We build robot joints for a large robot manufacturer, who reopens our prices every year.
We need a 1.5 kW AC servo motor with a toothed shaft and an absolute encoder. It closes the joint's gear case and drives the reducer.

1. Volume is 6,000 a year, in the middle price class. Tooling that longer or shorter motors can share helps us in the price talks.
2. Torque: 4.78 N m continuous at 3,000 rpm, 14.3 N m peak. Our 200 V class amplifier gives 8.6 A continuous and 26 A peak. No holding brake.
3. Load inertia at the shaft reaches 0.025 kg m². The amplifier controls up to fifteen times the rotor's own.
4. Shaft load: 980 N radial at the teeth or 490 N axial, each by itself. Bearing life: 20,000 h at 3,000 rpm.
5. Mounting face: 130 mm square, pilot 110 h7 and 3 mm high, four M8 socket screws on a 145 mm circle, tightened from the motor's side.
6. Teeth: 20, module 0.7, 20 degrees, profile shift +0.5. The mating wheel is centred 26 mm in front of the mounting face. The case is free to 36 mm.
7. Room: 190 mm behind the mounting face and 125 mm above the axis, with transport caps on. Mass: 10 kg at most.
8. Air to 40 °C. The case cools like an aluminium plate of 250 x 250 x 12 mm. Gear oil lies against the face; the body is to be IP65.
9. Our cables need receptacles MS3102A22-23P for power and MS3102A20-29P for the encoder, both facing up.
10. Encoder: 16,384 positions a turn on RS-485, from 5 V. Turns are kept on a 3.6 V battery line when power is off.
11. A written caution must reach the fitter with each motor.

The maker should be a motor works with machining, press, winding and assembly shops, and the usual suppliers of castings, forgings, profiles, mouldings, sintered parts, electronics, heat treatment and coating.

# The design

**What the numbers ask for**

Positions run rearward from the mounting face. The bearings are centred at 14 and 118 mm, and the wheel at -26 mm. A radial load of 980 N therefore puts 980 x 144/104 = 1,357 N on the front bearing and 377 N on the rear one. Peak torque at the 14 mm pitch circle is 14.3/0.007 = 2,043 N of tooth force. The current is fixed, so the winding must give the torque at 8.6 A with hot magnets.

**Layout, and what lost**

| Choice | Taken | Rejected | Why |
|---|---|---|---|
| Winding | Twelve tooth coils, eight poles; ends rise 8.6 mm | Distributed coils | They span π x 93.4/8 = 37 mm. Ends leaving at 45 degrees rise 18 mm, which brings the length to about 190 mm before any bundles cross |
| Housing | Extruded frame between two cast shields | One cast pot | 1 degree of draft over 112 mm leaves 2 mm a side to bore out, and each motor length needs its own die |
| Front bearing | High-capacity 6206, C 23.3 kN | 6205, C about 14 kN; ordinary 6206, about 19.5 kN | (14,000/1,357)³ million turns is 6,100 h; the ordinary 6206 gives 16,500 h |
| Pinion | Cut on the shaft | Pressed on an 8 mm stub | Peak torsion in the stub is 142 MPa, against 34 MPa in the solid root |
| Encoder disc | Own spindle and bearings | On the motor shaft | Shaft and housing grow differently, by about 0.1 mm when hot; disc and mask are 0.3 mm apart |

**Getting 4.78 N m from 8.6 A**

- The core is 70 mm long with a 78 mm bore. Magnets 4 mm thick on a 68 mm steel core, under a 0.25 mm aramid band, leave a gap of 0.75 mm.
- I estimate 0.94 mWb linked per tooth at 120 °C. Four coils of 19 turns in series give 4.44 x 200 Hz x 76 x 0.00094 = 63 V, taken as 64 V.
- Torque is 3 x 64 x 8.6/314 = 5.26 N m. Less an estimated 0.39 N m of iron loss and friction, that is 4.9 N m. At 26 A the estimate is 15.2 N m.
- The 1.3 mm wire carries 8.6/1.33 = 6.5 A/mm².
- Two magnet rows stand 7.5 degrees apart, half a cogging pitch, to even the torque.
- At 3,450 rpm, 15% above the rated speed, a 23 g magnet pulls about 108 N. The band's hoop stress is 8 x 108/(2π x 0.25 x 35) = 16 MPa.
- Of the rotor's inertia, the solid steel core gives 0.00119 kg m², the magnets 0.00048 and the rims and shaft about 0.0002, in all near 0.0019 kg m².

**Carrying the shaft load past the laminations**

Bearing loads run through the shields and frame. The front bearing takes thrust both ways. Rearward thrust goes through a circlip, the bearing and a steel retainer held by three M5 screws. The circlip groove's wall sees 490/60 = 8 MPa. A 6207, 72 mm outside, would run into those screws on their 71 mm circle.

The rear 6204 slides in a steel liner against a wave washer, so heat growth doesn't load the bearings.

The pinion's root is 12.95 mm across. Peak torsion there is 34 MPa, and bending in the hob's run-out reaches 980 x 8.5/(π x 14.6³/32) = 27 MPa.

**Getting the heat out**

Hot copper loses about 3 x 8.6² x 0.265 ohm = 59 W; iron and friction lose 0.39 x 314 = 122 W. The stack is bonded into the frame with epoxy cured at 150 °C. On cooling, the aluminium shrinks onto it by 120 x 11.5e-6 x 130 = 0.18 mm, which keeps the joint in compression. Grooves enlarge the frame's surface. I estimate 120 °C in the winding, 105 °C at the frame and 100 °C at the encoder board, whose photo chip is of the 125 °C grade. A JST PH plug is rated to 85 °C only, so the encoder's wires are soldered to the board.

**Oil, water and mounting screws**

A 30 x 45 x 7 FKM lip seal faces the oil; resin fills the recesses round the face screws' heads. O-rings seal both shields, and gaskets the block, receptacles and cover. Corner scallops pass the 13 mm heads of the M8 screws with a nominal 0.4 mm to spare, so spring rings fit under them but plain washers don't.

**Reading the angle**

One count at the 16.5 mm track radius is 0.006 mm, so the disc is centred within 0.003 mm before its glue sets. A cross-slot slider drives the spindle. Its slots are 0.04 mm narrower than the tongues, which removes backlash. Two magnetic sensors are to count turns on the battery line; they aren't in the model yet.

**Materials and processes**

| Pieces | Material | Process | What it asks of the shape |
|---|---|---|---|
| Shields, connector block, encoder base and cover | Aluminium A380 | Die cast, machined | Draft; 0.6 mm stock on machined faces |
| Frame | Aluminium 6063-T6 | Extruded, bored, milled | One section for every length |
| Laminations, 840,000 a year | Steel M400-50A | Progressive die | One 0.5 mm sheet shape |
| Slot liners | PPSU | Extruded, cut | Constant 0.5 mm wall |
| Bobbin halves, magnet cage, lead bush | PBT-GF30 | Moulded | 1 degree of draft |
| Coils | Copper | Needle wound | 3.5 mm free opening |
| Shaft | 42CrMo4 | Turned, hobbed, hardened, ground | Hob run-out, grinding reliefs |
| Rotor core, balance ring, bearing liner | Steel C45 | Turned from tube; core's bore ground | Fits cut in one chucking |
| Bearing retainer | Steel S235 | Blanked, tapped | Flat plate |
| Encoder spindle | Stainless 303 | Turned, milled, ground | Plain journal |
| Coupling slider | PPSU | Moulded, slots milled | Thin web |
| Encoder board | FR4 | Etched, placed | Dowel holes |
| Gaskets; end insulator; caution tag | FKM or silicone foam; PET; card | Die cut | Flat outlines |

Bearings, seals, magnets, receptacles, optics and screws are bought.

**Leads and harness**

Three 2 mm² leads rise through a bushed window into the connector block. Each lies coiled there, so its cup can be soldered above the block before the receptacle goes down. A fourth lead earths the frame. Bare pads through the gaskets join frame, block and shell. Six ETFE-insulated encoder wires are soldered into the board, each beside its printed colour, and held by a drop of epoxy. Each has over 100 mm of length, so the cover can be held aside meanwhile.

**Assembly and service**

1. Stack, insulate, wind and varnish the stator; bond it into the frame against its step and pin it.
2. Build, magnetise and balance the rotor in two planes; fit its bearings, with the retainer slipped on before the front one.
3. Screw the rotor into the front shield and guide it into the stator with a fixture.
4. Add the rear shield and four M6 tie bolts, then the oil seal, leads and block.
5. Fit the calibrated encoder, solder its six wires, align it to the locked rotor and close the cover.

The encoder comes off without opening the motor, but a new one must be soldered in and aligned again.

**Check against the brief**

1. Price: not costed; quotes are needed before release. Shared tooling: met; the frame profile, sheet die and shield dies serve other lengths.
2. Torque: to be tested. The continuous margin is only about 2%; if the test uses it up, the stack must grow.
3. Inertia: met by calculation; 15 x 0.00187 = 0.028 kg m², over 0.025.
4. Bearing life: met by fatigue rating, 28,000 h against the 20,000 asked under the radial load, and longer under the thrust, which counts as 1.7 x (490 + 130) = 1,054 N; the grease's life at about 110 °C is to be tested. Both at once give only about 11,500 h.
5. Mounting face: sizes met, 130 mm square, pilot 109.965 to 110 mm and 3 mm high, circle 145 mm. Room for the screw heads isn't shown: the tolerances of profile and holes must fit into 0.4 mm, or the scallops be deepened.
6. Teeth: geometry met, 20 teeth, module 0.7, 20 degrees, shift +0.5; the shaft ends at 32 mm of the free 36. Strength at the peak is missed with a single wheel, and to be tested with three. A single wheel can bear the peak only for a limited life, and its side force of about 2.2 kN then exceeds 980 N. Three wheels round the pinion balance that force. They also cut the load on each tooth to 2,043/3 = 681 N, about what one wheel puts on it at rated torque. Root and flank stress at that load must still be worked out, with the wheels' width and uneven sharing. Does the buyer's reducer have three? With one, the teeth could strip and let the arm drop, so the teeth, shaft and bearings would have to be worked out anew for that peak, and agreed.
7. Room: met, 170.2 of 190 mm long over the encoder cap's brim and 113 of 125 mm high. Mass: met by calculation; stack and coils 2.8, rotor 3.0, frame and shields 1.6 and the rest 1.1 make 8.5 kg.
8. Temperature and IP65: to be tested. The encoder's photo chip has 125 - 100 = 25 °C to spare. Its lamp has no grade named yet: many 3 mm infrared LEDs are rated to 85 or 100 °C only, so one rated to 125 °C must still be found. A bright plate, which radiates less, would add 10 to 14 °C; the buyer has yet to say if the case is bright. Nitrile lasts only up to about 100 °C and would age at a 105 °C frame. The O-rings, the gaskets and the sealing washers under the receptacles' screws are therefore of FKM, and the cover's foam is silicone, all at a higher price. Both stand at least 150 °C, which leaves 150 - 105 = 45 °C.
9. Receptacles: met, both types as asked and facing up. The 26 A peak exceeds the contacts' 23 A rating, so it must stay brief.
10. Encoder: resolution met by design, 14 bits or 16,384; accuracy to be tested. RS-485, 5 V supply and turn count aren't shown: the board's circuit must first be designed, in 125 °C chips. The PPSU slider may lose some grip near 110 °C, so its creep is to be tested hot.
11. Caution: not met yet; a card tag is wired to a mounting hole, but its words aren't in the model and must be written.

The model that follows is meant for three wheels and doesn't have the changes for one. I won't release it until the encoder's lamp and circuit and the points left open above are settled, and either the buyer has confirmed three wheels or the changes for one are agreed and made.

design.py (build123d, millimetres) builds the pieces and their assembly, and ends with product, the parts list, where each made piece names the folder of its shop programs. Its other words: bodies: what moves as one, the first standing still; joins: how the copies of a body hold; joints: a tree, each at 0 in the pose drawn; cables: drawn only; order: each copy with the way it comes from, and how far; show: about six seconds of the product at work; stands: false if it is held, hung or bolted down; mounted: what a wall, door or bench holds; in_place: wound, tied or threaded where it sits; yearly: how many are made in a year; spec: the ratings, loads, sizes and flows of such a product; drives: what moves each axis; tools: tool points with their payload; tolerances: datums, sizes and fits that matter, by piece. Part 1 of 2:

FILE: design.py
"""AC servo motor, 1.5 kW, 3,000 rpm: 130 flange, oil seal, toothed shaft, absolute encoder.

Pieces are built about the motor's axis: z runs rearward from the mounting face, y is up.
"""
import math

from build123d import *


# ---- Fits and shop allowances
STOCK = 0.6                 # on cast faces that are machined
LEAD = 0.5                  # lead-in chamfer
EDGE_BREAK = 0.3            # on the cut edges that a hand meets
SHRINK_FIT = 0.05           # steel on steel, both ground
HOT_FIT = 0.09              # the steel liner in aluminium, which loses 0.05 at 100 C
BOND_GAP = 0.06             # glued round seats
LINER_PLAY = 0.045          # pressing the liner in closes its bore by 0.03
BEARING_GRIP = 0.005        # k5 journals
K5 = (0.002, 0.011)         # ISO 286, over 18 to 30
SMALL_K5 = (0.001, 0.007)   # over 6 to 10
PILOT_H7 = (-0.035, 0)      # over 80 to 120
SEAT_PLAY = 0.02            # bearing seats and small registers
SPIGOT_PLAY = 0.1           # the shields in the frame
GASKET, FOAM, GASKET_GAP = 1.0, 1.2, 0.8    # pads stop the block and its receptacle on their rubber, and washers the cover on its foam
CLEAR = {2.5: 2.7, 3: 3.4, 4: 4.5, 5: 5.5, 6: 6.6}
PITCH = {2.5: 0.45, 3: 0.5, 4: 0.7, 5: 0.8, 6: 1.0}
SEAL_WASHER, LOCK_WASHER, STOP_WASHER, TIE_WASHER = (3.6, 7.5, 1), (4.3, 8, 0.5), (4.3, 9, GASKET_GAP), (6.4, 12, 1.6)      # bore, outside, thickness

# ---- Mounting face, the usual 130 square servo flange: 145 bolt circle, 110 h7 pilot
SIDE, CORNERS, FLANGE_T, FLANGE_DRAFT = 130, 165, 13, 1.4
PILOT_D, PILOT_H = 110, 3
MOUNT_PCD, MOUNT_D = 145, 9     # for M8 socket heads on DIN 7980 rings, which the scallops clear
RING_D, RING_DEPTH = 90, 0.4
TIE_PCD, TIE_ANGLE, TIE_HOLE = 134, 30, 7
FACE_PCD, FACE_ANGLE, RECESS_D, RECESS_FLOOR = 71, 30, 15, 2.5
SEAL_D, SEAL_W = 45, 7      # ISO 6194 seat for a 30 x 45 x 7 lip seal

# ---- Inside of the front shield
FRONT_WALL, HUB_D, WEB_D, ABUT_D = 4, 69, 42.5, 55
# A 6206 is the largest that the face screws leave room for. At 3,000 rpm it lasts 28,000 h under 980 N on the pinion (1,360 N on it), and longer under 490 N of thrust
FRONT_BEARING, FRONT_BEARING_Z = (30, 62, 16), 6
CLAMP_GAP = 0.3             # the retainer bears on the outer ring, not on the hub; 3 N m on its screws
SPIGOT_L, SPIGOT_WALL = 5, 3.2
ORING_CORD, ORING_GROOVE_W, ORING_GROOVE_H, ORING_LAND = 1.5, 2, 1.15, 1.3
RIB_T, RIB_TOP, BOSS_D = 3, 14, 12
HUB_POCKET_R, HUB_POCKET_W, HUB_POCKET_ARC, HUB_POCKET_FLOOR = 27, 3.5, 76, 3      # cored in the thick floor under the bearing, between the screws
RETAINER_D, RETAINER_T = 81, 5
POCKETS, POCKET_FLOOR = [(49.3, 42.3, 4.8), (59, 43.5, 6), (60.5, 26.5, 4), (61.3, 19, 3.4)], 3.5       # cored on both sides of each corner: x, y, diameter
OPEN_POCKET = POCKETS[1]        # its mouth lies open in the frame's scallop
DOWEL_D, DOWEL_L, DOWEL_DRILL, DOWEL_TIGHT, DOWEL_SLIP = 6, 10, 5.7, 5.98, 6.1

# ---- Frame
FRAME_L, SCALLOP, SCALLOP_R, EDGE_R = 112, 23, 15, 1
GROOVE_FIRST, GROOVE_PITCH, GROOVES, GROOVE_W, GROOVE_H, GROOVE_R = 25, 6, 3, 3, 2, 0.5
FRONT_REGISTER, EXTRUDED_BORE, STATOR_D = 123, 117, 120
WINDOW_Z, WINDOW, WINDOW_WALL = 114.5, (18, 9), 1       # lead window under the block and its bush
PIN_Z, PIN_D, PIN_L, PIN_TIGHT = 101, 4, 8, 3.98        # clocks the stator in the frame
EARTH_Z = 82

# ---- Stator: 12 tooth coils in star
# The stack is built to 70 +-0.25, so that the end turns keep 3 of air to the retainer and to the rear shield
SLOTS, SHEETS, SHEET_T, CORE_Z = 12, 140, 0.5, 37.5
STATOR_BORE, TOOTH_W, SHOE_Y, YOKE_Y, SLOT_R, SHOE_R = 78, 11, 40.3, 53.1, 0.5, 0.3
SLOT_OPENING = 4.6          # 3.5 between the liner's lips, for a winding needle 2.8 wide
NOTCH_W, NOTCH_Y = 4.1, 57.8
LINER_T, LINER_LIP_R, LINER_CUFF = 0.5, 39.3, 2.3       # lips and cuffs give over 2.5 of creepage to the iron
SLOT_PLAY = 0.05                                        # lets the liner slide into the stack; the varnish fills it
END_INSULATOR = (74, 118.5, 0.25)                       # bore, outside, thickness
BOBBIN_WALL, BOBBIN_CAP, BOBBIN_H, BOBBIN_R, BOBBIN_W = 1.3, 4.3, 8.6, 1.7, 16
# 19 turns x 4 coils, with the magnets at 120 C: 64 V a phase at 3,000 rpm; at the shaft 4.9 N m at 8.6 A and 15.2 N m at 26 A
COPPER_D, WIRE_D, WIRE_PITCH, ROWS, TURNS, TAIL_Y = 1.3, 1.4, 1.45, 8, 19, 55       # JIS C 3202 class 1: bare, and over the enamel

# ---- Rotor: 8 poles
# Crowned magnets in two rows, half a cogging pitch apart, keep the torque even
POLES, ROTOR_CORE_D, MAGNET_T, MAGNET_EDGE, MAGNET_L, MAGNET_PLAY, BAND_T = 8, 68, 4, 2.2, 35, 0.1, 0.25
CAGE_T, FINGER_W, FINGER_L = 2, 1.5, 8        # the cage between the rows sets their pitch and skew
RIM_D, RIM_BORE, RIM_L, BALANCE_SEAT = 75, 63, 4, 65        # the rim behind and the ring in front take the balancing cuts

# ---- Shaft
# The end is the reducer's input pinion: ISO 53 involute spur teeth, for a wheel of this module that is shifted in by as much, at the standard centres
TIP_Z, MODULE, TEETH, SHIFT, PRESSURE_ANGLE, BACKLASH = -32, 0.7, 20, 0.5, 20, 0.05
MESH_Z = -26                # the middle of that wheel
RUNOUT_Z, HOB_D, HOB_TIP_R = -23, 38, 0.25      # the hob stops here, and leaves its marks in the cone
CONE_Z, SHOULDER_Z, SHOULDER_D, LAND_Z, LAND_D, NECK_R = -17.5, -10, 24, -4.5, 29.9, 2
CENTRE_D, CENTRE_PILOT = 4, 1.6             # 60 degree centre hole
COLLAR_D, CORE_SEAT, REAR_COLLAR_D = 38, 35, 26
RELIEF_W, RELIEF_H = 1.5, 0.3                       # grinding reliefs
CLIP_T, CLIP_GROOVE_D, CLIP_GROOVE_W = 1.5, 28.6, 1.6       # DIN 471 - 30
TAIL_D, TONGUE_Z, TONGUE_W, TONGUE_H = 12, 127, 4, 3

# ---- Rear shield
REAR_T, REAR_WALL, REAR_DRAFT, REAR_HUB_D, BUSH_D = 5, 4, 2.2, 59, 52
REAR_BEARING, REAR_BEARING_Z = (20, 47, 14), 111        # 6204
REAR_WAVE = (41, 46.4, 0.7, 2)      # bore, outside, thickness, fitted height; 130 N
BUSH_PILOT_D, BUSH_PILOT_L = 51.9, 5        # the liner runs clear of the hub's stiff floor, which would close its bore on the bearing
ENCODER_REGISTER = 40

# ---- Connector block and receptacles, MIL-DTL-5015 MS3102A in shell sizes 22 and 20
BLOCK_Z, BLOCK_L, BLOCK_W, BLOCK_H, BLOCK_WALL, BLOCK_R, BLOCK_DRAFT = 73.5, 50, 44.5, 24, 3, 3, 3
PAD_D = 5.6     # bare pads through both gaskets join frame, block and shell metal to metal, and so earth them
POWER_Z, SIGNAL_Z, SIGNAL_SEAT = 101, 150.5, 60.2
POWER = dict(flange=41.3, holes=31.75, thread=34.9, back=31.75, height=21, rings=[(0, 1), (9.5, 7)], pin=2.4)     # 1 3/8-18 UNEF
SIGNAL = dict(flange=38.1, holes=29.4, thread=31.75, back=28.6, height=21, rings=[(0, 1), (4.5, 5), (9, 11)], pin=1.6)    # 1 1/4-18 UNEF
SHELL_FLANGE_T, SHELL_BACK, CUP_L, SHELL_PLAY = 3.2, 8, 3, 0.6
CAP_H, CAP_TOP, CAP_BRIM = 16, 1.4, 3.8

# ---- Encoder
BASE_D, BASE_T, BASE_SPIGOT, BASE_PCD = 72, 3.5, 2.5, 64
BASE_ANGLES = (90, 210, 340)        # uneven, so that the encoder fits one way only
SMALL_BEARING, SMALL_BEARING_Z, BASE_LIP, BASE_HUB_D = (8, 16, 5), 135.5, 2, 22      # 688
PRELOAD_WAVE, BEARING_SPACER = (12.5, 15.7, 0.15, 1.5), (8.05, 10, 1.5)     # 12 N between the outer rings; the spacer between the inner ones
POST_PCD, POST_ANGLE, POST_D = 51, 30, 6
BOARD_PIN_ANGLE, BOARD_PIN_D, BOARD_PIN_L, BOARD_PIN_IN = 55, 2.5, 6, 4       # two dowels put the sensor within 0.05 of its tracks
BOARD_PIN_DRILL, BOARD_PIN_TIGHT, BOARD_PIN_SLIP = 2.3, 2.48, 2.55
DISC_Z, DISC_D, DISC_BORE, DISC_T, SPINDLE_FLANGE = 152, 40, 12, 1, (20, 2)
DISC_PLAY, TURN_MAGNET = 0.1, (8, 2)        # the play lets the disc be centred on its tracks; the magnet is the turn counter's
TRACK_R, LAMP_Z, LAMP_D, LAMP_FLANGE = 16.5, 145.5, 3, 3.8
COUPLING_D, COUPLING_WEB, COUPLING_FLOAT, SPINDLE_TONGUE_W, TONGUE_GRIP = 17, 1, 0.3, 3, 0.04     # its thin web springs, so that it grips lightly
COUPLING_ROOM = 18      # guides the coupling to within the lead-ins of the spindle's tongue and its slot
BOARD_Z, BOARD_D, BOARD_T = 155, 57, 1.6
SENSOR, MASK = (5, 5, 0.9), (5, 5, 0.8)
WIRE_PAD_X, WIRE_PAD_Y, WIRE_PAD_PITCH = 4, 22, 2      # the middle of the row where the harness is soldered in, outside the disc; its small holes aren't drawn
COVER_END, COVER_AF, COVER_NECK, COVER_WALL, COVER_BACK, COVER_SEAT_T, COVER_DRAFT = 170, 82, 42, 3, 2.5, 6, 1.6
COVER_FOOT, COVER_FOOT_T, COVER_SCREWS = 85, 3.2, 69

# ---- Label and tag
LABEL, LABEL_Z = (60, 36, 0.2), 70
TAG_W, TAG_L, TAG_T, TAG_FOLD_R, TAG_CLIP = 50, 85, 0.3, 1.5, 3
TAG_EYE, TAG_EYE_D, TAG_PATCH, TIE_WIRE_D = (-6, -17), 4, (9, 0.2), 0.6

# ---- Sizes that follow
AXIS_H = SIDE / 2
PITCH_D = MODULE * TEETH
DEDENDUM = 1.25 * MODULE
TIP_D, ROOT_D = PITCH_D + 2 * (1 + SHIFT) * MODULE, PITCH_D + 2 * SHIFT * MODULE - 2 * DEDENDUM
CORE_L = SHEETS * SHEET_T
CORE_END = CORE_Z + CORE_L
LINER_L = CORE_L + 2 * LINER_CUFF
FRAME_END = FLANGE_T + FRAME_L
REAR_FACE = FRAME_END + REAR_T
RETAINER_Z = FRONT_BEARING_Z + FRONT_BEARING[2]
WAVE_Z = REAR_BEARING_Z + REAR_BEARING[2]
BUSH_L = REAR_BEARING[2] + REAR_WAVE[3]
ROWS_L = 2 * MAGNET_L + CAGE_T
ROTOR_L = RIM_L + MAGNET_PLAY + ROWS_L
ROTOR_END = CORE_Z + (CORE_L + ROWS_L) / 2
ROTOR_Z = ROTOR_END - ROTOR_L
MAGNET_D = ROTOR_CORE_D + 2 * MAGNET_T
MAGNET_SKEW = 180 / math.lcm(SLOTS, POLES)
COUPLING_Z = TONGUE_Z + COUPLING_FLOAT
COUPLING_L = 2 * TONGUE_H + COUPLING_WEB
SPINDLE_Z = COUPLING_Z + COUPLING_L + COUPLING_FLOAT
SPACER_Z = SMALL_BEARING_Z + SMALL_BEARING[2]
SMALL_BEARING_END = SPACER_Z + BEARING_SPACER[2] + SMALL_BEARING[2]
SPINDLE_END = DISC_Z + DISC_T + 1
BLOCK_Y = AXIS_H + GASKET_GAP
POWER_Y = BLOCK_Y + BLOCK_H + GASKET_GAP
SIGNAL_Y = SIGNAL_SEAT + GASKET_GAP
COVER_Z = REAR_FACE + GASKET_GAP
COVER_L = COVER_END - COVER_Z
ON_BASE = (Align.CENTER, Align.CENTER, Align.MIN)
UNDER = (Align.CENTER, Align.CENTER, Align.MAX)
STOCK_PLANE = Plane.XY.offset(-STOCK)       # the parting of every die casting


def tan(degrees):
    return math.tan(math.radians(degrees))


def polar(radius, degrees):
    return radius * math.cos(math.radians(degrees)), radius * math.sin(math.radians(degrees))


def circle_of(diameter, count, first=0):
    return [polar(diameter / 2, first + 360 * k / count) for k in range(count)]


def square_of(side):
    return [(x * side / 2, y * side / 2) for x, y in ((1, 1), (-1, 1), (-1, -1), (1, -1))]


MOUNT_HOLES = circle_of(MOUNT_PCD, 4, 45)
TIE_HOLES = circle_of(TIE_PCD, 4, TIE_ANGLE)
SPARE_HOLES = circle_of(TIE_PCD, 4, 90 - TIE_ANGLE)
FACE_HOLES = circle_of(FACE_PCD, 3, FACE_ANGLE)
BASE_HOLES = [polar(BASE_PCD / 2, angle) for angle in BASE_ANGLES]
POSTS = circle_of(POST_PCD, 3, POST_ANGLE)
BOARD_PINS = circle_of(POST_PCD, 2, BOARD_PIN_ANGLE)
COVER_HOLES = square_of(COVER_SCREWS)
FRONT_DOWEL, REAR_DOWEL = SPARE_HOLES[2:]
OPEN_POCKETS = [(i * x, j * y) for x, y in (OPEN_POCKET[:2], OPEN_POCKET[1::-1]) for i, j in square_of(2)]
DOWEL_DEPTH = DOWEL_L / 2 + 0.5
SCREW_REACH = {"base": 4.5, "cover": 6, "board": 4.4}     # how far the screws enter their blind holes


def rounded_path(corners, closed=False):
    """Lines through (point, radius), with an arc of that radius in each corner."""
    points, pieces = [c[0] for c in corners], []
    for k, (point, radius) in enumerate(corners):
        if radius:
            come, go = (point - points[k - 1]).normalized(), (points[(k + 1) % len(points)] - point).normalized()
            back = radius * tan(come.get_angle(go) / 2)
            pieces.append((point - come * back, point + go * back, come))
        else:
            pieces.append((point, point, None))
    with BuildLine() as path:
        for k, (start, end, heading) in enumerate(pieces):
            if (k or closed) and (start - pieces[k - 1][1]).length > 1e-6:
                Line(pieces[k - 1][1], start)
            if heading is not None:
                TangentArc(start, end, tangent=heading)
    return path.wire()


def outline(*corners, plane=Plane.XY):
    """A closed outline through (x, y) or (x, y, corner radius)."""
    face = Face(rounded_path([(Vector(x, y), sum(radius)) for x, y, *radius in corners], closed=True))
    return plane * Sketch([face if face.normal_at().Z > 0 else -face])


def half_section(*corners):
    """Half of a turned shape: (radius, z) or (radius, z, corner radius)."""
    return outline(*corners, plane=Plane.XZ)


def turned(*corners):
    return Solid.revolve(half_section(*corners).face(), 360, Axis.Z)


def tap_depths(d, reach):
    """Thread and drill depth of a blind hole that a screw enters by reach."""
    return reach + 1.5 * PITCH[d], reach + 3 * PITCH[d] + 0.1


def tapped_hole(d, reach):
    """A blind tapped hole, from z = 0 downward."""
    thread, drill = tap_depths(d, reach)
    core = (d - PITCH[d]) / 2
    return turned((0, 0), (d / 2, 0), (d / 2, -thread), (core, -thread), (core, -drill), (0, -drill - core / tan(70)))


def dowel_hole(d):
    """A blind hole with a drill's point, from z = 0 downward."""
    return turned((0, 0), (d / 2, 0), (d / 2, -DOWEL_DEPTH), (0, -DOWEL_DEPTH - d / 2 / tan(70)))


def reamed_hole(d, pilot, depth):
    """A blind hole, reamed to depth and drilled 1 deeper, from z = 0 downward."""
    return turned((0, 0), (d / 2, 0), (d / 2, -depth), (pilot / 2, -depth), (pilot / 2, -depth - 1), (0, -depth - 1 - pilot / 2 / tan(70)))


def cone(d, z0, z1, draft):
    """A cast pin or boss, d across at z0, that narrows toward z1."""
    return turned((0, z0), (d / 2, z0), (d / 2 - abs(z1 - z0) * tan(draft), z1), (0, z1))


def broken_mouth(d):
    """The edge break of a hole that goes down from z = 0."""
    return turned((0, 0), (d / 2 + EDGE_BREAK, 0), (d / 2 - EDGE_BREAK, -2 * EDGE_BREAK), (0, -2 * EDGE_BREAK))


def rims(part, *heights):
    """The outer edges of the widest flat face at each height."""
    faces = part.faces().filter_by(Plane.XY)
    return [edge for z in heights for edge in faces.filter_by_position(Axis.Z, z - 0.01, z + 0.01).sort_by(lambda face: face.bounding_box().size.X)[-1].outer_wire().edges()]


def rib(r0, r1, root, top):
    """A radial rib along x, RIB_T wide at its root."""
    crest = RIB_T / 2 - abs(top - root) * tan(2)
    return Solid.extrude(outline((-RIB_T / 2, root), (RIB_T / 2, root), (crest, top), (-crest, top), plane=Plane.YZ.offset(r0)).face(), (r1 - r0, 0, 0))


def spigot_corners(diameter, root, way):
    """Outside of a shield's spigot with its O-ring groove, from the joint face at root."""
    r, low = (diameter - SPIGOT_PLAY) / 2, diameter / 2 - ORING_GROOVE_H
    steps = [(r, 0), (r, ORING_LAND), (low, ORING_LAND), (low, ORING_LAND + ORING_GROOVE_W), (r, ORING_LAND + ORING_GROOVE_W), (r, SPIGOT_L - LEAD), (r - LEAD, SPIGOT_L)]
    return [(radius, root + way * z) for radius, z in steps]


def body_corners():
    """The square with its four scallops, which leave room for the mounting bolts."""
    a, b = SIDE / 2, SIDE / 2 - SCALLOP
    quarter = [(a, b, EDGE_R), (b, b, SCALLOP_R), (b, a, EDGE_R)]
    return four_times(quarter)


def four_times(quarter):
    corners = []
    for _ in range(4):
        corners += quarter
        quarter = [(-y, x, r) for x, y, r in quarter]
    return corners


def frame_corners():
    """The extruded outline: the body's, with six cooling grooves in each side."""
    top, floor, grooves = SIDE / 2, SIDE / 2 - GROOVE_H, []
    middles = [GROOVE_FIRST + k * GROOVE_PITCH for k in range(GROOVES)]
    for x in sorted(middles + [-m for m in middles], reverse=True):
        right, left = x + GROOVE_W / 2, x - GROOVE_W / 2
        grooves += [(right, top, GROOVE_R), (right, floor, GROOVE_R), (left, floor, GROOVE_R), (left, top, GROOVE_R)]
    return four_times(body_corners()[:3] + grooves)


# ================================================================ housing
FRONT_CORE_Z = FRONT_BEARING_Z + STOCK      # where the two cores of the hub meet
HUB_END = RETAINER_Z - CLAMP_GAP


def front_shield_cores():
    """What the cover half of the die forms behind the parting: seal bore, screw recesses and their pins."""
    face, seal, web = -PILOT_H - STOCK, SEAL_D / 2 - 0.3, WEB_D / 2 - STOCK
    floor = SEAL_W - PILOT_H - STOCK
    bore = turned((0, face), (seal, face), (seal - 0.45, floor), (web, floor), (web - 0.3, FRONT_CORE_Z), (0, FRONT_CORE_Z))
    pin = CLEAR[5] / 2 - 0.2
    recess = turned((0, face), (RECESS_D / 2 + 0.05, face), (RECESS_D / 2 - 0.4, RECESS_FLOOR, 0.5), (pin, RECESS_FLOOR), (pin - 0.8, HUB_END + STOCK), (0, HUB_END + STOCK))
    return [bore] + [Pos(x, y) * recess for x, y in FACE_HOLES]


def front_shield_casting():
    face, floor, back = -PILOT_H - STOCK, FRONT_WALL - PILOT_H, FLANGE_T + STOCK
    spigot, spigot_end, hub_end = FRONT_REGISTER / 2 + STOCK, FLANGE_T + SPIGOT_L + STOCK, HUB_END + STOCK
    ring, seat = FRONT_REGISTER / 2 - SPIGOT_WALL, FRONT_BEARING[1] / 2 - STOCK
    knee, shelf = PILOT_D / 2 - FRONT_WALL - 1, FRONT_WALL + 0.5      # the dish steps back, and keeps a full wall round the pilot's root
    with BuildPart() as casting:
        with BuildSketch(STOCK_PLANE):
            Rectangle(SIDE, SIDE)
            Circle(CORNERS / 2, mode=Mode.INTERSECT)
        extrude(amount=FLANGE_T + 2 * STOCK, taper=FLANGE_DRAFT)
        # pilot, spigot and the dish between hub and spigot
        add(cone(PILOT_D + 2 * STOCK + 0.4, -STOCK, face, 4))
        revolve(half_section((0, back), (spigot + 0.3, back), (spigot, spigot_end), (0, spigot_end)), Axis.Z)
        revolve(half_section((0, floor), (knee, floor, 2), (knee + shelf - floor, shelf, 2), (ring - 0.6, shelf, 2), (ring, spigot_end), (0, spigot_end)), Axis.Z, mode=Mode.SUBTRACT)
        revolve(half_section((0, floor - 1), (HUB_D / 2 + 4, floor - 1), (HUB_D / 2 + 4, floor), (HUB_D / 2 + 0.8, floor, 1), (HUB_D / 2, hub_end), (0, hub_end)), Axis.Z)
        # ribs, and bosses for the retainer's screws
        with PolarLocations(0, 6, FACE_ANGLE):
            add(rib(HUB_D / 2 - 1, ring + 1, floor - 1, RIB_TOP - 1))
        with Locations(*FACE_HOLES):
            add(cone(RECESS_D + 6, floor - 1, RECESS_FLOOR + 3, 8))
            add(cone(BOSS_D + 0.6, floor, hub_end, 2))
        # cored pockets, bores and holes
        for x, y, d in [*POCKETS, *[(y, x, d) for x, y, d in POCKETS], (*SPARE_HOLES[0], DOWEL_DRILL - 0.4)]:
            with PolarLocations(0, 4):
                add(Pos(x, y) * cone(d, back, POCKET_FLOOR, 3), mode=Mode.SUBTRACT)
        revolve(half_section((0, FRONT_CORE_Z), (seat - 0.7, FRONT_CORE_Z, 0.8), (seat, hub_end), (0, hub_end)), Axis.Z, mode=Mode.SUBTRACT)
        with BuildSketch(Plane.XY.offset(FRONT_CORE_Z)):
            with PolarLocations(0, 3, FACE_ANGLE + 60):
                SlotArc(Edge.make_circle(HUB_POCKET_R, start_angle=-HUB_POCKET_ARC / 2, end_angle=HUB_POCKET_ARC / 2), HUB_POCKET_W)
        extrude(amount=FRONT_CORE_Z - HUB_POCKET_FLOOR, dir=(0, 0, -1), taper=4, mode=Mode.SUBTRACT)
        add(front_shield_cores(), mode=Mode.SUBTRACT)
        with Locations(*MOUNT_HOLES):
            add(cone(MOUNT_D - 0.3, back, -STOCK, 2.6), mode=Mode.SUBTRACT)
        with Locations(*TIE_HOLES):
            add(cone(6 - PITCH[6] - 0.2, back, -STOCK, 2.6), mode=Mode.SUBTRACT)
    return casting.part


def seal_bore_corners():
    r, floor = SEAL_D / 2, SEAL_W - PILOT_H
    return [(r + LEAD, -PILOT_H), (r, LEAD - PILOT_H), (r, floor), (WEB_D / 2, floor)]


def front_seat_corners():
    r, relief = (FRONT_BEARING[1] + SEAT_PLAY / 2) / 2, FRONT_BEARING_Z - 0.4
    return [(r + LEAD, HUB_END), (r, HUB_END - LEAD), (r, FRONT_BEARING_Z), (ABUT_D / 2, FRONT_BEARING_Z), (ABUT_D / 2, relief), (WEB_D / 2, relief)]


def pilot_corners():
    r = (PILOT_D - SEAT_PLAY) / 2
    return [(r - LEAD, -PILOT_H), (r, LEAD - PILOT_H), (r, 0)]


def make_front_shield():
    far, spigot_end = CORNERS, FLANGE_T + SPIGOT_L
    with BuildPart() as shield:
        add(front_shield_casting())
        # turned front, rear and bores
        revolve(half_section((0, -PILOT_H), *pilot_corners(), (far, 0), (far, -10), (0, -10)), Axis.Z, mode=Mode.SUBTRACT)
        revolve(half_section((far, FLANGE_T), *spigot_corners(FRONT_REGISTER, FLANGE_T, 1), (PILOT_D / 2, spigot_end), (PILOT_D / 2, HUB_END), (0, HUB_END), (0, 30), (far, 30)), Axis.Z, mode=Mode.SUBTRACT)
        revolve(half_section((0, -PILOT_H), *seal_bore_corners(), *front_seat_corners()[::-1], (0, HUB_END)), Axis.Z, mode=Mode.SUBTRACT)
        # ring on the pilot's face
        revolve(half_section((RING_D / 2 - RING_DEPTH, -PILOT_H), (RING_D / 2, RING_DEPTH - PILOT_H), (RING_D / 2 + RING_DEPTH, -PILOT_H)), Axis.Z, mode=Mode.SUBTRACT)
        with Locations(*[Plane((x, y, 0), z_dir=(0, 0, -1)) for x, y in MOUNT_HOLES]):
            CounterSinkHole(MOUNT_D / 2, MOUNT_D / 2 + LEAD, counter_sink_angle=90)
        with Locations(*TIE_HOLES):
            Hole(6 / 2)
        with Locations(*FACE_HOLES):
            Hole(CLEAR[5] / 2)
        with Locations((*FRONT_DOWEL, FLANGE_T)):
            add(dowel_hole(DOWEL_SLIP), mode=Mode.SUBTRACT)
        # edge breaks round the flange, and at the mouths that lie open
        chamfer(rims(shield, 0, FLANGE_T), EDGE_BREAK)
        for places, d, z, side in ((FACE_HOLES, RECESS_D, -PILOT_H, -1), (TIE_HOLES, 6, 0, -1), (MOUNT_HOLES, MOUNT_D, FLANGE_T, 1), (OPEN_POCKETS, OPEN_POCKET[2], FLANGE_T, 1)):
            with Locations(*[Plane((x, y, z), z_dir=(0, 0, side)) for x, y in places]):
                add(broken_mouth(d), mode=Mode.SUBTRACT)
    return shield.part


def frame_bore_corners():
    """From the front end to the rear end; the stator stops on the step."""
    front, rear, waist, step = FRONT_REGISTER / 2, STATOR_D / 2, EXTRUDED_BORE / 2, CORE_Z - FLANGE_T
    return [(front + LEAD, 0), (front, 1.2), (front, SPIGOT_L + 1), (waist, SPIGOT_L + 1), (waist, step), (rear, step), (rear, FRAME_L - 1.2), (rear + LEAD, FRAME_L)]


def make_frame():
    top = Plane((0, AXIS_H, -FLANGE_T), x_dir=(-1, 0, 0), z_dir=(0, 1, 0))       # its y is the distance from the mounting face
    with BuildPart() as frame:
        extrude(outline(*frame_corners()), FRAME_L)
        chamfer(rims(frame, 0, FRAME_L), EDGE_BREAK)
        revolve(half_section((0, 0), *frame_bore_corners(), (0, FRAME_L)), Axis.Z, mode=Mode.SUBTRACT)
        with Locations(*TIE_HOLES):
            Hole(TIE_HOLE / 2)
        with BuildSketch(top):      # lead window, stator pin, earth screw and the block's screws
            with Locations((0, WINDOW_Z)):
                SlotOverall(*WINDOW)
            with Locations((0, PIN_Z)):
                Circle(PIN_TIGHT / 2)
            with Locations((0, EARTH_Z)):
                Circle(4 / 2)
            with Locations(*[(x, POWER_Z + y) for x, y in square_of(POWER["holes"])]):
                Circle(3 / 2)
        extrude(amount=-12, mode=Mode.SUBTRACT)
        with Locations(Plane((*FRONT_DOWEL, 0), z_dir=(0, 0, -1)), (*REAR_DOWEL, FRAME_L)):
            add(reamed_hole(DOWEL_TIGHT, DOWEL_DRILL, DOWEL_L / 2), mode=Mode.SUBTRACT)
    return frame.part


REAR_HUB_END = REAR_BEARING_Z - FRAME_END
REAR_FLOOR = REAR_HUB_END + BUSH_L


def rear_shield_cores():
    """What the ejector half of the die forms beyond the parting: the dish, the bearing pocket and the holes."""
    ring, dish, back = STATOR_D / 2 - SPIGOT_WALL, REAR_T - REAR_WALL, REAR_T + STOCK
    hub_end, pocket, hole = REAR_HUB_END - STOCK, BUSH_D / 2 - STOCK, ENCODER_REGISTER / 2 - STOCK
    with BuildPart() as room:
        revolve(half_section((REAR_HUB_D / 2, hub_end), (REAR_HUB_D / 2 + 0.7, dish, 1.5), (ring - 0.5, dish, 1.5), (ring, -SPIGOT_L - STOCK), (ring, hub_end)), Axis.Z)
        with PolarLocations(0, 4, 45):
            add(rib(REAR_HUB_D / 2 - 1, ring + 1, dish + 1, 1 - SPIGOT_L), mode=Mode.SUBTRACT)
        with Locations(*COVER_HOLES):
            add(cone(9, dish + 1, -SPIGOT_L, 4), mode=Mode.SUBTRACT)
        with Locations(*BASE_HOLES):
            add(cone(8, dish + 1, 1.5 - SPIGOT_L, 4), mode=Mode.SUBTRACT)
    pocket = turned((0, hub_end), (pocket, hub_end), (pocket - 0.7, REAR_FLOOR - STOCK, 0.8), (hole, REAR_FLOOR - STOCK), (hole - 0.35, back), (0, back))
    return [room.part, pocket] + [Pos(x, y) * cone(CLEAR[6] - 0.3, -STOCK, back, 4) for x, y in TIE_HOLES] + [Pos(*REAR_DOWEL) * cone(DOWEL_DRILL - 0.4, -STOCK, back, 4)]


def rear_shield_casting():
    spigot, spigot_end, hub_end = STATOR_D / 2 + STOCK, -SPIGOT_L - STOCK, REAR_HUB_END - STOCK
    with BuildPart() as casting:
        extrude(outline(*body_corners(), plane=STOCK_PLANE), REAR_T + 2 * STOCK, taper=REAR_DRAFT)
        revolve(half_section((0, -STOCK), (spigot + 0.3, -STOCK), (spigot, spigot_end), (REAR_HUB_D / 2 + 3, spigot_end), (REAR_HUB_D / 2 + 3, hub_end), (0, hub_end)), Axis.Z)
        add(rear_shield_cores(), mode=Mode.SUBTRACT)
    return casting.part


def rear_seat_corners():
    r, hole = BUSH_D / 2, (ENCODER_REGISTER + SEAT_PLAY) / 2
    return [(r + LEAD, REAR_HUB_END), (r, REAR_HUB_END + LEAD), (r, REAR_FLOOR), (hole, REAR_FLOOR), (hole, REAR_T)]


def make_rear_shield():
    far, inner = CORNERS, STATOR_D / 2 - SPIGOT_WALL - 1.5
    with BuildPart() as shield:
        add(rear_shield_casting())
        revolve(half_section((far, 0), *spigot_corners(STATOR_D, 0, -1), (inner, -SPIGOT_L), (inner, REAR_HUB_END), *rear_seat_corners()[:-1],
                             (rear_seat_corners()[-1][0], REAR_T - LEAD), (rear_seat_corners()[-1][0] + LEAD, REAR_T), (far, REAR_T), (far, 20), (0, 20), (0, -20), (far, -20)), Axis.Z, mode=Mode.SUBTRACT)
        with Locations(*TIE_HOLES):
            Hole(CLEAR[6] / 2)
        with Locations(*[(x, y, REAR_T) for x, y in COVER_HOLES]):
            add(tapped_hole(4, SCREW_REACH["cover"]), mode=Mode.SUBTRACT)
        with Locations(*[(x, y, REAR_T) for x, y in BASE_HOLES]):
            add(tapped_hole(3, SCREW_REACH["base"]), mode=Mode.SUBTRACT)
        with Locations((*REAR_DOWEL, REAR_T)):
            CounterSinkHole(DOWEL_SLIP / 2, DOWEL_SLIP / 2 + EDGE_BREAK, counter_sink_angle=90)
        chamfer(rims(shield, 0, REAR_T), EDGE_BREAK)
    return shield.part


def bush_corners():
    """Outside, then inside, each from the mouth to the end that goes in first."""
    out, pilot, bore, step = (BUSH_D + HOT_FIT) / 2, BUSH_PILOT_D / 2, (REAR_BEARING[1] + LINER_PLAY) / 2, BUSH_L - BUSH_PILOT_L
    return [(out, 0), (out, step - 1), (pilot, step), (pilot, BUSH_L - LEAD), (pilot - LEAD, BUSH_L)], [(bore + LEAD, 0), (bore, LEAD), (bore, BUSH_L)]


def make_bearing_liner():
    outside, inside = bush_corners()
    with BuildPart() as bush:
        revolve(half_section(*outside, *inside[::-1]), Axis.Z)
    return bush.part


def make_bearing_retainer():
    with BuildPart() as retainer:
        Cylinder(RETAINER_D / 2, RETAINER_T, align=ON_BASE)
        Hole(ABUT_D / 2)
        with Locations(*FACE_HOLES):
            Hole(5 / 2)
    return retainer.part


# ================================================================ stator
def beside(x, y, *rest):
    """The same point of a tooth on the facing side of the next tooth."""
    radius, angle = math.hypot(x, y), math.degrees(math.atan2(y, x))
    return (*polar(radius, 180 - 360 / SLOTS - angle), *rest)


def lip(radius, inset=0):
    """A point on the side of the slot's opening, radius along the slot's middle."""
    place = Vector(inset - SLOT_OPENING / 2, radius).rotate(Axis.Z, -180 / SLOTS)
    return place.X, place.Y


def shoe_tip(inset=0):
    (x, y), high = lip(SHOE_Y, inset), SHOE_Y + inset
    return x + (high - y) * tan(180 / SLOTS), high, SHOE_R + inset


def slot_corners():
    """The slot beside the upright tooth, with its opening run on into the bore."""
    side = [lip(STATOR_BORE / 2 - 2), shoe_tip(), (TOOTH_W / 2, SHOE_Y, SLOT_R), (TOOTH_W / 2, YOKE_Y, SLOT_R)]
    return side + [(YOKE_Y * tan(180 / SLOTS), YOKE_Y, SLOT_R)] + [beside(*c) for c in side[::-1]]


def notch_corners():
    """The keyway for the stator pin, behind the upright tooth."""
    side = [(NOTCH_W / 2, NOTCH_Y, 0.3), (NOTCH_W / 2, STATOR_D / 2 + 0.5, 0.3)]
    return side + [(-x, y, r) for x, y, r in side[::-1]]


def make_lamination():
    slot, notch = outline(*slot_corners()), outline(*notch_corners())
    with BuildPart() as sheet:
        with BuildSketch():
            Circle((STATOR_D - BOND_GAP) / 2)
            add(notch, mode=Mode.SUBTRACT)
            Circle(STATOR_BORE / 2, mode=Mode.SUBTRACT)
            with PolarLocations(0, SLOTS):
                add(slot, mode=Mode.SUBTRACT)
        extrude(amount=SHEET_T)
    return sheet.part


def liner_corners(depth):
    """The slot liner's line at that depth in its wall; its lips turn down into the opening and leave it free."""
    inset = SLOT_PLAY + depth
    x, y, radius = TOOTH_W / 2 + inset, YOKE_Y - inset, SLOT_R + LINER_T - depth
    side = [lip(LINER_LIP_R, inset), shoe_tip(inset), (x, SHOE_Y + inset, radius), (x, y, radius)]
    return side + [(y * tan(180 / SLOTS), y, radius)] + [beside(*c) for c in side[::-1]]


def make_slot_liner():
    with BuildPart() as liner:
        extrude(outline(*liner_corners(0), *liner_corners(LINER_T)[::-1]), LINER_L, dir=(0, 0, 1))
    return liner.part


LINED_TOOTH = TOOTH_W / 2 + SLOT_PLAY + LINER_T


def bobbin_hollow():
    with BuildPart() as hollow:
        with BuildSketch():
            with Locations((0, (SHOE_Y + YOKE_Y) / 2)):
                RectangleRounded(TOOTH_W - 2 * BOBBIN_WALL, YOKE_Y - SHOE_Y, 0.8)
        extrude(amount=BOBBIN_CAP - BOBBIN_WALL, taper=1)
        fillet(hollow.edges().group_by(Axis.Z)[-1], 0.6)
    return hollow.part


def make_bobbin_half():
    """It stands on a tooth's end, between the cuffs of two liners."""
    tooth, lean = TOOTH_W / 2 + SLOT_PLAY, BOBBIN_H * tan(1)
    across = Plane.XZ.offset(-STATOR_BORE / 2 + 2)
    with BuildPart() as bobbin:
        # the two flanges, seen along the tooth and then from the side
        for y0, half, corner in ((SHOE_Y - BOBBIN_WALL, BOBBIN_W / 2, 5), (YOKE_Y, tooth, 2)):
            with BuildPart():
                extrude(outline((-half, 0), (half, 0), (half - lean, BOBBIN_H, corner), (lean - half, BOBBIN_H, corner), plane=across), 20, dir=(0, 1, 0))
                extrude(outline((y0, 0), (y0 + BOBBIN_WALL, 0), (y0 + BOBBIN_WALL - lean, BOBBIN_H), (y0 + lean, BOBBIN_H), plane=Plane.YZ), BOBBIN_W, both=True, mode=Mode.INTERSECT)
        # the hollow cap that the wire turns over
        top = tooth - BOBBIN_CAP * lean / BOBBIN_H
        cap = outline((-tooth, 0), (tooth, 0), (top, BOBBIN_CAP, BOBBIN_R), (-top, BOBBIN_CAP, BOBBIN_R), plane=Plane.XZ.offset(0.2 - SHOE_Y))
        extrude(cap, YOKE_Y - SHOE_Y + 0.4, dir=(0, 1, 0))
        add(bobbin_hollow(), mode=Mode.SUBTRACT)
    return bobbin.part


def coil_corners():
    """The wire's corners about the middle of the core: (point, bend radius, how far it moves along the tooth in that bend)."""
    y, per_layer = YOKE_Y - SLOT_PLAY - LINER_T - WIRE_PITCH / 2 - 0.04, 4 * (ROWS - 1)
    grown = lambda layer: WIRE_D / 2 + layer * WIRE_PITCH
    corners = []
    for k in range(-1, 4 * TURNS - 1):
        side, end = ((1, -1), (-1, -1), (-1, 1), (1, 1))[k % 4]
        layer, next_layer = max(k, 0) // per_layer, (k + 1) // per_layer
        climbs = layer == next_layer and 0 <= k < 4 * TURNS - 2
        shift = climbs * (1 if layer % 2 else -1) * (ROWS - 1) * WIRE_PITCH / (per_layer - 1)
        corners.append((Vector(side * (LINED_TOOTH + grown(next_layer)), y, end * (CORE_L / 2 + BOBBIN_CAP + grown(layer))), BOBBIN_R + grown(layer), shift))
        y += shift
    # both tails leave outward, over the yoke
    start, end, bend = corners[0][0] - Vector(0, 0, 0.7), corners[-1][0], corners[0][1]
    return [(Vector(start.X, TAIL_Y, start.Z), 0, 0), (start, bend, 0), *corners[1:-1], (end, bend, 0), (Vector(end.X, TAIL_Y, end.Z), 0, 0)]


def coil_headings():
    corners = coil_corners()
    return [(b[0] - a[0] - Vector(0, a[2], 0)).normalized() for a, b in zip(corners, corners[1:])]


def make_coil():
    corners, headings = coil_corners(), coil_headings()
    with BuildPart() as coil:
        with BuildLine() as wire:
            at = corners[0][0]
            for (point, radius, shift), come, go in zip(corners[1:-1], headings, headings[1:]):
                start, end, handle = point - come * radius, point + go * radius + Vector(0, shift, 0), 0.55 * radius
                Line(at, start)
                Bezier(start, start + come * handle, end - go * handle, end)
                at = end
            Line(at, corners[-1][0])
        with BuildSketch(Plane(corners[0][0], z_dir=headings[0])):
            Circle(WIRE_D / 2)
        sweep(path=wire.line)
    return coil.part


def make_end_insulator():
    """Covers the rear shield's bosses and spigot, behind the coils' tails and links."""
    return ring(*END_INSULATOR)


def lead_passage():
    with BuildPart() as passage:
        with BuildSketch():
            SlotOverall(*[size - 2 * WINDOW_WALL - 0.2 for size in WINDOW])
        extrude(amount=GASKET_GAP + AXIS_H - STATOR_D / 2, taper=1)
    return passage.part


def make_lead_bush():
    """Keeps the phase leads off the window's edges; z = 0 is its flange's outer face."""
    passage = lead_passage()
    with BuildPart() as bush:
        with BuildSketch():
            SlotOverall(*[size + 2 * WINDOW_WALL for size in WINDOW])
        extrude(amount=GASKET_GAP)
        with BuildSketch(Plane.XY.offset(GASKET_GAP)):
            SlotOverall(*[size - 0.2 for size in WINDOW])
        extrude(amount=AXIS_H - STATOR_D / 2, taper=1)
        add(passage, mode=Mode.SUBTRACT)
    return bush.part


# ================================================================ rotor
def shaft_front_corners(stock=0):
    """From the toothed end to the collar; stock is left on what is ground."""
    land, seat, groove = LAND_D / 2 + stock, (FRONT_BEARING[0] + BEARING_GRIP) / 2 + stock, FRONT_BEARING_Z - CLIP_GROOVE_W
    return [(TIP_D / 2 - 0.3, TIP_Z), (TIP_D / 2, TIP_Z + 0.3), (TIP_D / 2, CONE_Z), (SHOULDER_D / 2, SHOULDER_Z), (SHOULDER_D / 2, LAND_Z, NECK_R),
            (LAND_D / 2 - LEAD, LAND_Z), (land, LAND_Z + 1 + 2 * stock), (land, groove), (seat, FRONT_BEARING_Z), (seat, RETAINER_Z),
            (COLLAR_D / 2 - LEAD, RETAINER_Z), (COLLAR_D / 2, RETAINER_Z + LEAD), (COLLAR_D / 2, ROTOR_Z)]


def shaft_rear_corners(stock=0):
    """From the tail to the collar."""
    end, seat, core = TONGUE_Z + TONGUE_H, (REAR_BEARING[0] + BEARING_GRIP) / 2, (CORE_SEAT + SHRINK_FIT) / 2
    return [(TAIL_D / 2 - 0.3, end), (TAIL_D / 2, end - 0.3), (TAIL_D / 2, WAVE_Z + LEAD), (seat - LEAD, WAVE_Z + LEAD), (seat + stock, WAVE_Z - stock), (seat + stock, REAR_BEARING_Z),
            (REAR_COLLAR_D / 2, REAR_BEARING_Z), (REAR_COLLAR_D / 2, ROTOR_END), (core - LEAD, ROTOR_END), (core + stock, ROTOR_END - 1 - 2 * stock), (core + stock, ROTOR_Z)]


# circlip groove and grinding reliefs: (diameter, from z, width)
FRONT_GROOVES = [(CLIP_GROOVE_D, FRONT_BEARING_Z - CLIP_GROOVE_W, CLIP_GROOVE_W), (FRONT_BEARING[0] - 2 * RELIEF_H, RETAINER_Z - RELIEF_W, RELIEF_W)]
REAR_GROOVES = [(REAR_BEARING[0] - 2 * RELIEF_H, REAR_BEARING_Z, RELIEF_W), (CORE_SEAT - 2 * RELIEF_H, ROTOR_Z, RELIEF_W)]
CENTRES = [(CENTRE_D, 4), (2.4, 2.5)]     # mouth and depth of the front and the rear centre hole


def centre_hole(mouth, depth):
    r = CENTRE_PILOT / 2
    return turned((0, 0), (mouth / 2, 0), (r, -(mouth / 2 - r) / tan(30)), (r, -depth), (0, -depth - r / tan(59)))


def hob_edge(rim):
    """Half of the hob's tooth, its rim that far from the axis: (across, from the axis, slope) over the round tip and up the flank."""
    flank = 90 - PRESSURE_ANGLE
    flat = math.pi * MODULE / 4 + BACKLASH / 2 - DEDENDUM * tan(PRESSURE_ANGLE) - HOB_TIP_R * tan(flank / 2)
    tip = [(flat + polar(HOB_TIP_R, a)[1], rim + HOB_TIP_R - polar(HOB_TIP_R, a)[0], a) for a in range(flank + 1)]
    return [(0, rim, 0), *tip, *[(tip[-1][0] + k / 50 * tan(PRESSURE_ANGLE), tip[-1][1] + k / 50, flank) for k in range(1, 100)]]


def gap_side(z):
    """What the hob's edge cuts from the rolling blank, from the middle of a gap to just past the middle of the next tooth."""
    hob, pitch, cut = HOB_D / 2, PITCH_D / 2, []
    for across, radius, slope in hob_edge(ROOT_D / 2 + hob - math.sqrt(hob ** 2 - max(z - RUNOUT_Z, 0) ** 2)):
        aside = (pitch - radius) * tan(slope)
        cut.append(Vector(radius, aside).rotate(Axis.Z, math.degrees((across - aside) / pitch)))
        if cut[-1].Y > cut[-1].X * tan(200 / TEETH):
            return cut


def gap_section(z):
    path = Wire.make_polygon(gap_side(z), close=False)
    side = [path @ (k / 12) for k in range(13)]
    other, beyond = [Vector(p.X, -p.Y) for p in side[:0:-1]], SHOULDER_D / 2 + 2
    with BuildSketch(Plane.XY.offset(z)) as section:
        with BuildLine():
            add(Edge.make_spline(other + side, parameters=list(range(25))))
            Polyline(side[-1], polar(beyond, 200 / TEETH), polar(beyond, -200 / TEETH), other[0])
        make_face()
    return section.sketch


def tooth_gap():
    """Full depth from the end to where the hob stops, then the hob's run-out."""
    sections = [gap_section(RUNOUT_Z + (SHOULDER_Z + 1 - RUNOUT_Z) * k / 9) for k in range(10)]
    with BuildPart() as gap:
        extrude(sections[0], 1 + RUNOUT_Z - TIP_Z, dir=(0, 0, -1))
        loft(sections)
    return gap.part


def tongue_flank(width):
    """What is milled from one side of a tongue that stands on z = 0 and lies along x, with the lead-in at its tip."""
    half = width / 2
    return Solid.extrude(outline((half, 0), (TAIL_D, 0), (TAIL_D, TONGUE_H), (half - LEAD, TONGUE_H), (half, TONGUE_H - LEAD), plane=Plane.YZ.offset(-TAIL_D)).face(), (2 * TAIL_D, 0, 0))


def make_shaft():
    end = TONGUE_Z + TONGUE_H
    with BuildPart() as shaft:
        revolve(half_section((0, TIP_Z), *shaft_front_corners(), *shaft_rear_corners()[::-1], (0, end)), Axis.Z)
        for d, z, width in FRONT_GROOVES + REAR_GROOVES:
            revolve(half_section((d / 2, z), (COLLAR_D, z), (COLLAR_D, z + width), (d / 2, z + width)), Axis.Z, mode=Mode.SUBTRACT)
        with Locations(Plane((0, 0, TIP_Z), z_dir=(0, 0, -1))):
            add(centre_hole(*CENTRES[0]), mode=Mode.SUBTRACT)
        with Locations((0, 0, end)):
            add(centre_hole(*CENTRES[1]), mode=Mode.SUBTRACT)
        with Locations((0, 0, TONGUE_Z)), PolarLocations(0, 2):      # tongue for the coupling
            add(tongue_flank(TONGUE_W), mode=Mode.SUBTRACT)
        gap = tooth_gap()
        with PolarLocations(0, TEETH):
            add(gap, mode=Mode.SUBTRACT)
    return shaft.part


def rotor_core_corners():
    """Outside from the front, and inside from the rear: the balance ring's seat, the magnets' seat and the rim that stops them."""
    step, core, bore, end = (BALANCE_SEAT + SHRINK_FIT) / 2, ROTOR_CORE_D / 2, CORE_SEAT / 2, ROTOR_L + RIM_L
    return ([(step - LEAD, 0), (step, LEAD), (step, RIM_L), (core - LEAD, RIM_L), (core, RIM_L + LEAD), (core, ROTOR_L), (RIM_D / 2, ROTOR_L), (RIM_D / 2, end - LEAD), (RIM_D / 2 - LEAD, end)],
            [(RIM_BORE / 2, end), (RIM_BORE / 2, ROTOR_L), (bore, ROTOR_L), (bore, LEAD), (bore + LEAD, 0)])


def make_rotor_core():
    outside, inside = rotor_core_corners()
    with BuildPart() as core:
        revolve(half_section(*outside, *inside), Axis.Z)
    return core.part


def balance_ring_corners():
    """Outside, then inside, each from the side that goes on first."""
    out, bore = RIM_D / 2, BALANCE_SEAT / 2
    return [(out - LEAD, RIM_L), (out, RIM_L - LEAD), (out, 0)], [(bore + LEAD, RIM_L), (bore, RIM_L - LEAD), (bore, 0)]


def make_balance_ring():
    outside, inside = balance_ring_corners()
    with BuildPart() as balance:
        revolve(half_section(*outside, *inside[::-1]), Axis.Z)
    return balance.part


def make_magnet_cage():
    """A ring between the two rows, with a finger in each gap of either row."""
    bore, outside = ROTOR_CORE_D + 2 * BOND_GAP, ROTOR_CORE_D + 2 * MAGNET_EDGE
    with BuildPart() as cage:
        add(ring(bore, outside, CAGE_T))
        for z, skew, sense in ((CAGE_T, 0, 1), (0, MAGNET_SKEW, -1)):
            with BuildSketch(Plane.XY.offset(z)):
                with PolarLocations((bore + outside) / 4, POLES, 180 / POLES + skew):
                    Rectangle((outside - bore) / 2 - 0.2, FINGER_W)
            extrude(amount=sense * FINGER_L, taper=1)
    return cage.part

def make_magnet():
    half = 180 / POLES - math.degrees((FINGER_W + MAGNET_PLAY) / ROTOR_CORE_D)
    inner, edge = ROTOR_CORE_D / 2 + SEAT_PLAY, ROTOR_CORE_D / 2 + MAGNET_EDGE
    with BuildPart() as magnet:
        with BuildSketch():
            with BuildLine():
                ThreePointArc(polar(inner, -half), (inner, 0), polar(inner, half))
                ThreePointArc(polar(edge, -half), (MAGNET_D / 2, 0), polar(edge, half))
                for way in (1, -1):
                    Line(polar(inner, way * half), polar(edge, way * half))
            make_face()
        extrude(amount=MAGNET_L, dir=(0, 0, -1))
    return magnet.part


def ring(bore, outside, length, edge=0):
    with BuildPart() as part:
        Cylinder(outside / 2, length, align=ON_BASE)
        if edge:
            chamfer(part.edges().filter_by(GeomType.CIRCLE), edge)
        Hole(bore / 2)
    return part.part


def make_magnet_band():
    return ring(MAGNET_D, MAGNET_D + 2 * BAND_T, ROWS_L)


# ================================================================ connector block
PAD_CAST, BLOCK_PIN_L = GASKET_GAP + STOCK, 9       # the screw holes are cored that deep from both sides


def block_corners(inset=0):
    """About the receptacle's centre; y runs rearward."""
    x, front, rear = BLOCK_W / 2 - inset, BLOCK_Z - POWER_Z + inset, BLOCK_Z + BLOCK_L - POWER_Z - inset
    radius = max(BLOCK_R - inset, 2)
    return [(-x, front, radius), (x, front, radius), (x, rear, radius), (-x, rear, radius)]


def block_room():
    """What the core forms: the room for the leads, the receptacle's bore and the screw holes."""
    roof, back = BLOCK_H - BLOCK_WALL, POWER["back"] + SHELL_PLAY
    with BuildPart() as room:
        extrude(outline(*block_corners(BLOCK_WALL), plane=STOCK_PLANE), roof + STOCK, taper=BLOCK_DRAFT)
        fillet(room.edges().group_by(Axis.Z)[-1], 0.8)
        for x, y in square_of(POWER["holes"]):      # bosses, run into the side walls
            with BuildPart(mode=Mode.SUBTRACT):
                with BuildSketch(Plane.XY.offset(BLOCK_H)):
                    with Locations((x + math.copysign(4, x), y + 4 * (y > 0))):
                        RectangleRounded(16.4, 8.4 + 8 * (y > 0), 4.1)
                extrude(amount=-BLOCK_H - STOCK, taper=2)
        add(cone(back + 0.4, roof, BLOCK_H + STOCK, 3))
        with Locations(*square_of(POWER["holes"])):
            add(cone(CLEAR[3] - 0.4, -PAD_CAST, BLOCK_PIN_L - PAD_CAST, 3))
    return room.part


def block_casting():
    front = BLOCK_Z - POWER_Z
    with BuildPart() as casting:
        extrude(outline(*block_corners(), plane=STOCK_PLANE), BLOCK_H + 2 * STOCK, taper=BLOCK_DRAFT)
        # the nose lies lower than the receptacle's seat
        nose = outline((front - 1, BLOCK_H - 6), (front + 6 * tan(BLOCK_DRAFT) + 0.8, BLOCK_H - 1.2, 1.5), (-POWER["flange"] / 2 - 1, BLOCK_H - 0.6), (-POWER["flange"] / 2 - 0.6, BLOCK_H + 1), (front - 1, BLOCK_H + 1), plane=Plane.YZ)
        extrude(nose, BLOCK_W, both=True, mode=Mode.SUBTRACT)
        with Locations(*square_of(POWER["holes"])):
            add([cone(PAD_D + 0.8, -STOCK, -PAD_CAST, 8), cone(PAD_D + 0.8, BLOCK_H + STOCK, BLOCK_H + PAD_CAST, 8)])
            add(cone(CLEAR[3] - 0.4, BLOCK_H + PAD_CAST, BLOCK_H + PAD_CAST - BLOCK_PIN_L, 3), mode=Mode.SUBTRACT)
        add(block_room(), mode=Mode.SUBTRACT)
    return casting.part


def make_connector_block():
    with BuildPart() as block:
        add(block_casting())
        split(bisect_by=Plane.XY)
        split(bisect_by=Plane.XY.offset(BLOCK_H), keep=Keep.BOTTOM)
        with Locations(*[(x, y, BLOCK_H / 2) for x, y in square_of(POWER["holes"])]):
            Cylinder(PAD_D / 2, BLOCK_H + 2 * GASKET_GAP)
            Hole(CLEAR[3] / 2)
    return block.part


PAD_HOLE, POWER_GASKET_BORE = PAD_D + 0.2, POWER["back"] + 0.2
POWER_GASKET_CORNERS = [(x, y, 4) for x, y in square_of(POWER["flange"])]


def block_gasket_window():
    x, waist = BLOCK_W / 2 - BLOCK_WALL - 0.5, POWER["holes"] / 2 - PAD_HOLE / 2 - 2
    front, rear = BLOCK_Z - POWER_Z + BLOCK_WALL + 0.2, BLOCK_Z + BLOCK_L - POWER_Z - BLOCK_WALL - 0.2
    side = [(waist, front, 1), (waist, -waist, 1), (x, -waist, 1), (x, waist, 1), (waist, waist, 1), (waist, rear, 1)]
    return side + [(-a, b, r) for a, b, r in side[::-1]]


def make_block_gasket():
    with BuildPart() as gasket:
        extrude(outline(*block_corners()), GASKET)
        extrude(outline(*block_gasket_window()), GASKET, dir=(0, 0, 1), mode=Mode.SUBTRACT)
        with Locations(*square_of(POWER["holes"])):
            Hole(PAD_HOLE / 2)
    return gasket.part


def make_power_gasket():
    with BuildPart() as gasket:
        extrude(outline(*POWER_GASKET_CORNERS), GASKET)
        Hole(POWER_GASKET_BORE / 2)
        with Locations(*square_of(POWER["holes"])):
            Hole(PAD_HOLE / 2)
    return gasket.part


# ================================================================ encoder
def cover_corners(inset, seat):
    """An octagon with a neck that rises to the receptacle's seat."""
    a, neck = COVER_AF / 2 - inset, COVER_NECK / 2 - inset
    b, radius = a * tan(22.5), 8 - inset
    side = [(b, -a, radius), (a, -b, radius), (a, b, radius), (neck, a + b - neck, 3 + inset), (neck, seat, 2)]
    return side + [(-x, y, r) for x, y, r in side[::-1]]


COVER_ROOM_TOP = SIGNAL_SEAT - COVER_SEAT_T


def cover_room():
    with BuildPart() as room:
        extrude(outline(*cover_corners(COVER_WALL, COVER_ROOM_TOP), plane=STOCK_PLANE), STOCK + COVER_L - COVER_BACK, taper=COVER_DRAFT)
        fillet(room.edges().group_by(Axis.Z)[-1], 0.8)
    return room.part


COVER_SEAT = Plane((0, SIGNAL_SEAT, SIGNAL_Z - COVER_Z), x_dir=(-1, 0, 0), z_dir=(0, 1, 0))


def cover_slide():
    """The side core for the receptacle's bore."""
    r, deep = (SIGNAL["back"] + SHELL_PLAY) / 2 - 0.15, COVER_SEAT_T + 5
    with BuildPart() as slide:
        with Locations(COVER_SEAT):
            add(turned((0, 40), (r, 40), (r, 2), (r - deep * tan(3.8), 2 - deep), (0, 2 - deep)))
        add(cover_room(), mode=Mode.SUBTRACT)
    return slide.part


def cover_casting():
    with BuildPart() as casting:
        extrude(outline(*cover_corners(0, SIGNAL_SEAT + 0.3 + COVER_L * tan(COVER_DRAFT)), plane=STOCK_PLANE), STOCK + COVER_L, taper=COVER_DRAFT)
        fillet(casting.edges().group_by(Axis.Z)[-1], 0.8)
        with BuildSketch(STOCK_PLANE):
            RectangleRounded(COVER_FOOT, COVER_FOOT, (COVER_FOOT - COVER_SCREWS) / 2)
        extrude(amount=STOCK + COVER_FOOT_T, taper=3)
        add([cover_room(), cover_slide()], mode=Mode.SUBTRACT)
        with Locations(*COVER_HOLES):
            add(cone(CLEAR[4] + 0.6, COVER_FOOT_T, -STOCK, 4.5), mode=Mode.SUBTRACT)
    return casting.part


def make_encoder_cover():
    with BuildPart() as cover:
        add(cover_casting())
        split(bisect_by=Plane.XY)
        split(bisect_by=COVER_SEAT, keep=Keep.BOTTOM)
        with BuildSketch(COVER_SEAT):
            Circle((SIGNAL["back"] + SHELL_PLAY) / 2)
            with Locations(*square_of(SIGNAL["holes"])):
                Circle(3 / 2)
        extrude(amount=-COVER_SEAT_T - 3, mode=Mode.SUBTRACT)
    return cover.part


def cover_gasket_corners():
    a, neck, r = COVER_FOOT / 2, COVER_NECK / 2 + 0.2, (COVER_FOOT - COVER_SCREWS) / 2
    side = [(a, -a, r), (a, a, r), (neck, a, 1), (neck, SIGNAL_SEAT, 2)]
    return side + [(-x, y, r) for x, y, r in side[::-1]]


def make_cover_gasket():
    with BuildPart() as gasket:
        extrude(outline(*cover_gasket_corners()), FOAM)
        extrude(outline(*cover_corners(COVER_WALL, COVER_ROOM_TOP)), FOAM, mode=Mode.SUBTRACT)
        with Locations(*COVER_HOLES):
            Hole(STOP_WASHER[1] / 2 + 0.1)
    return gasket.part


BASE_SEAT, BASE_FLOOR = SMALL_BEARING_Z - REAR_FACE, SMALL_BEARING_END - REAR_FACE
BASE_TOP, POST_TOP, LAMP_SEAT = BASE_FLOOR + BASE_LIP, BOARD_Z - REAR_FACE, LAMP_Z - REAR_FACE
BASE_LIP_D = SMALL_BEARING[1] - 2
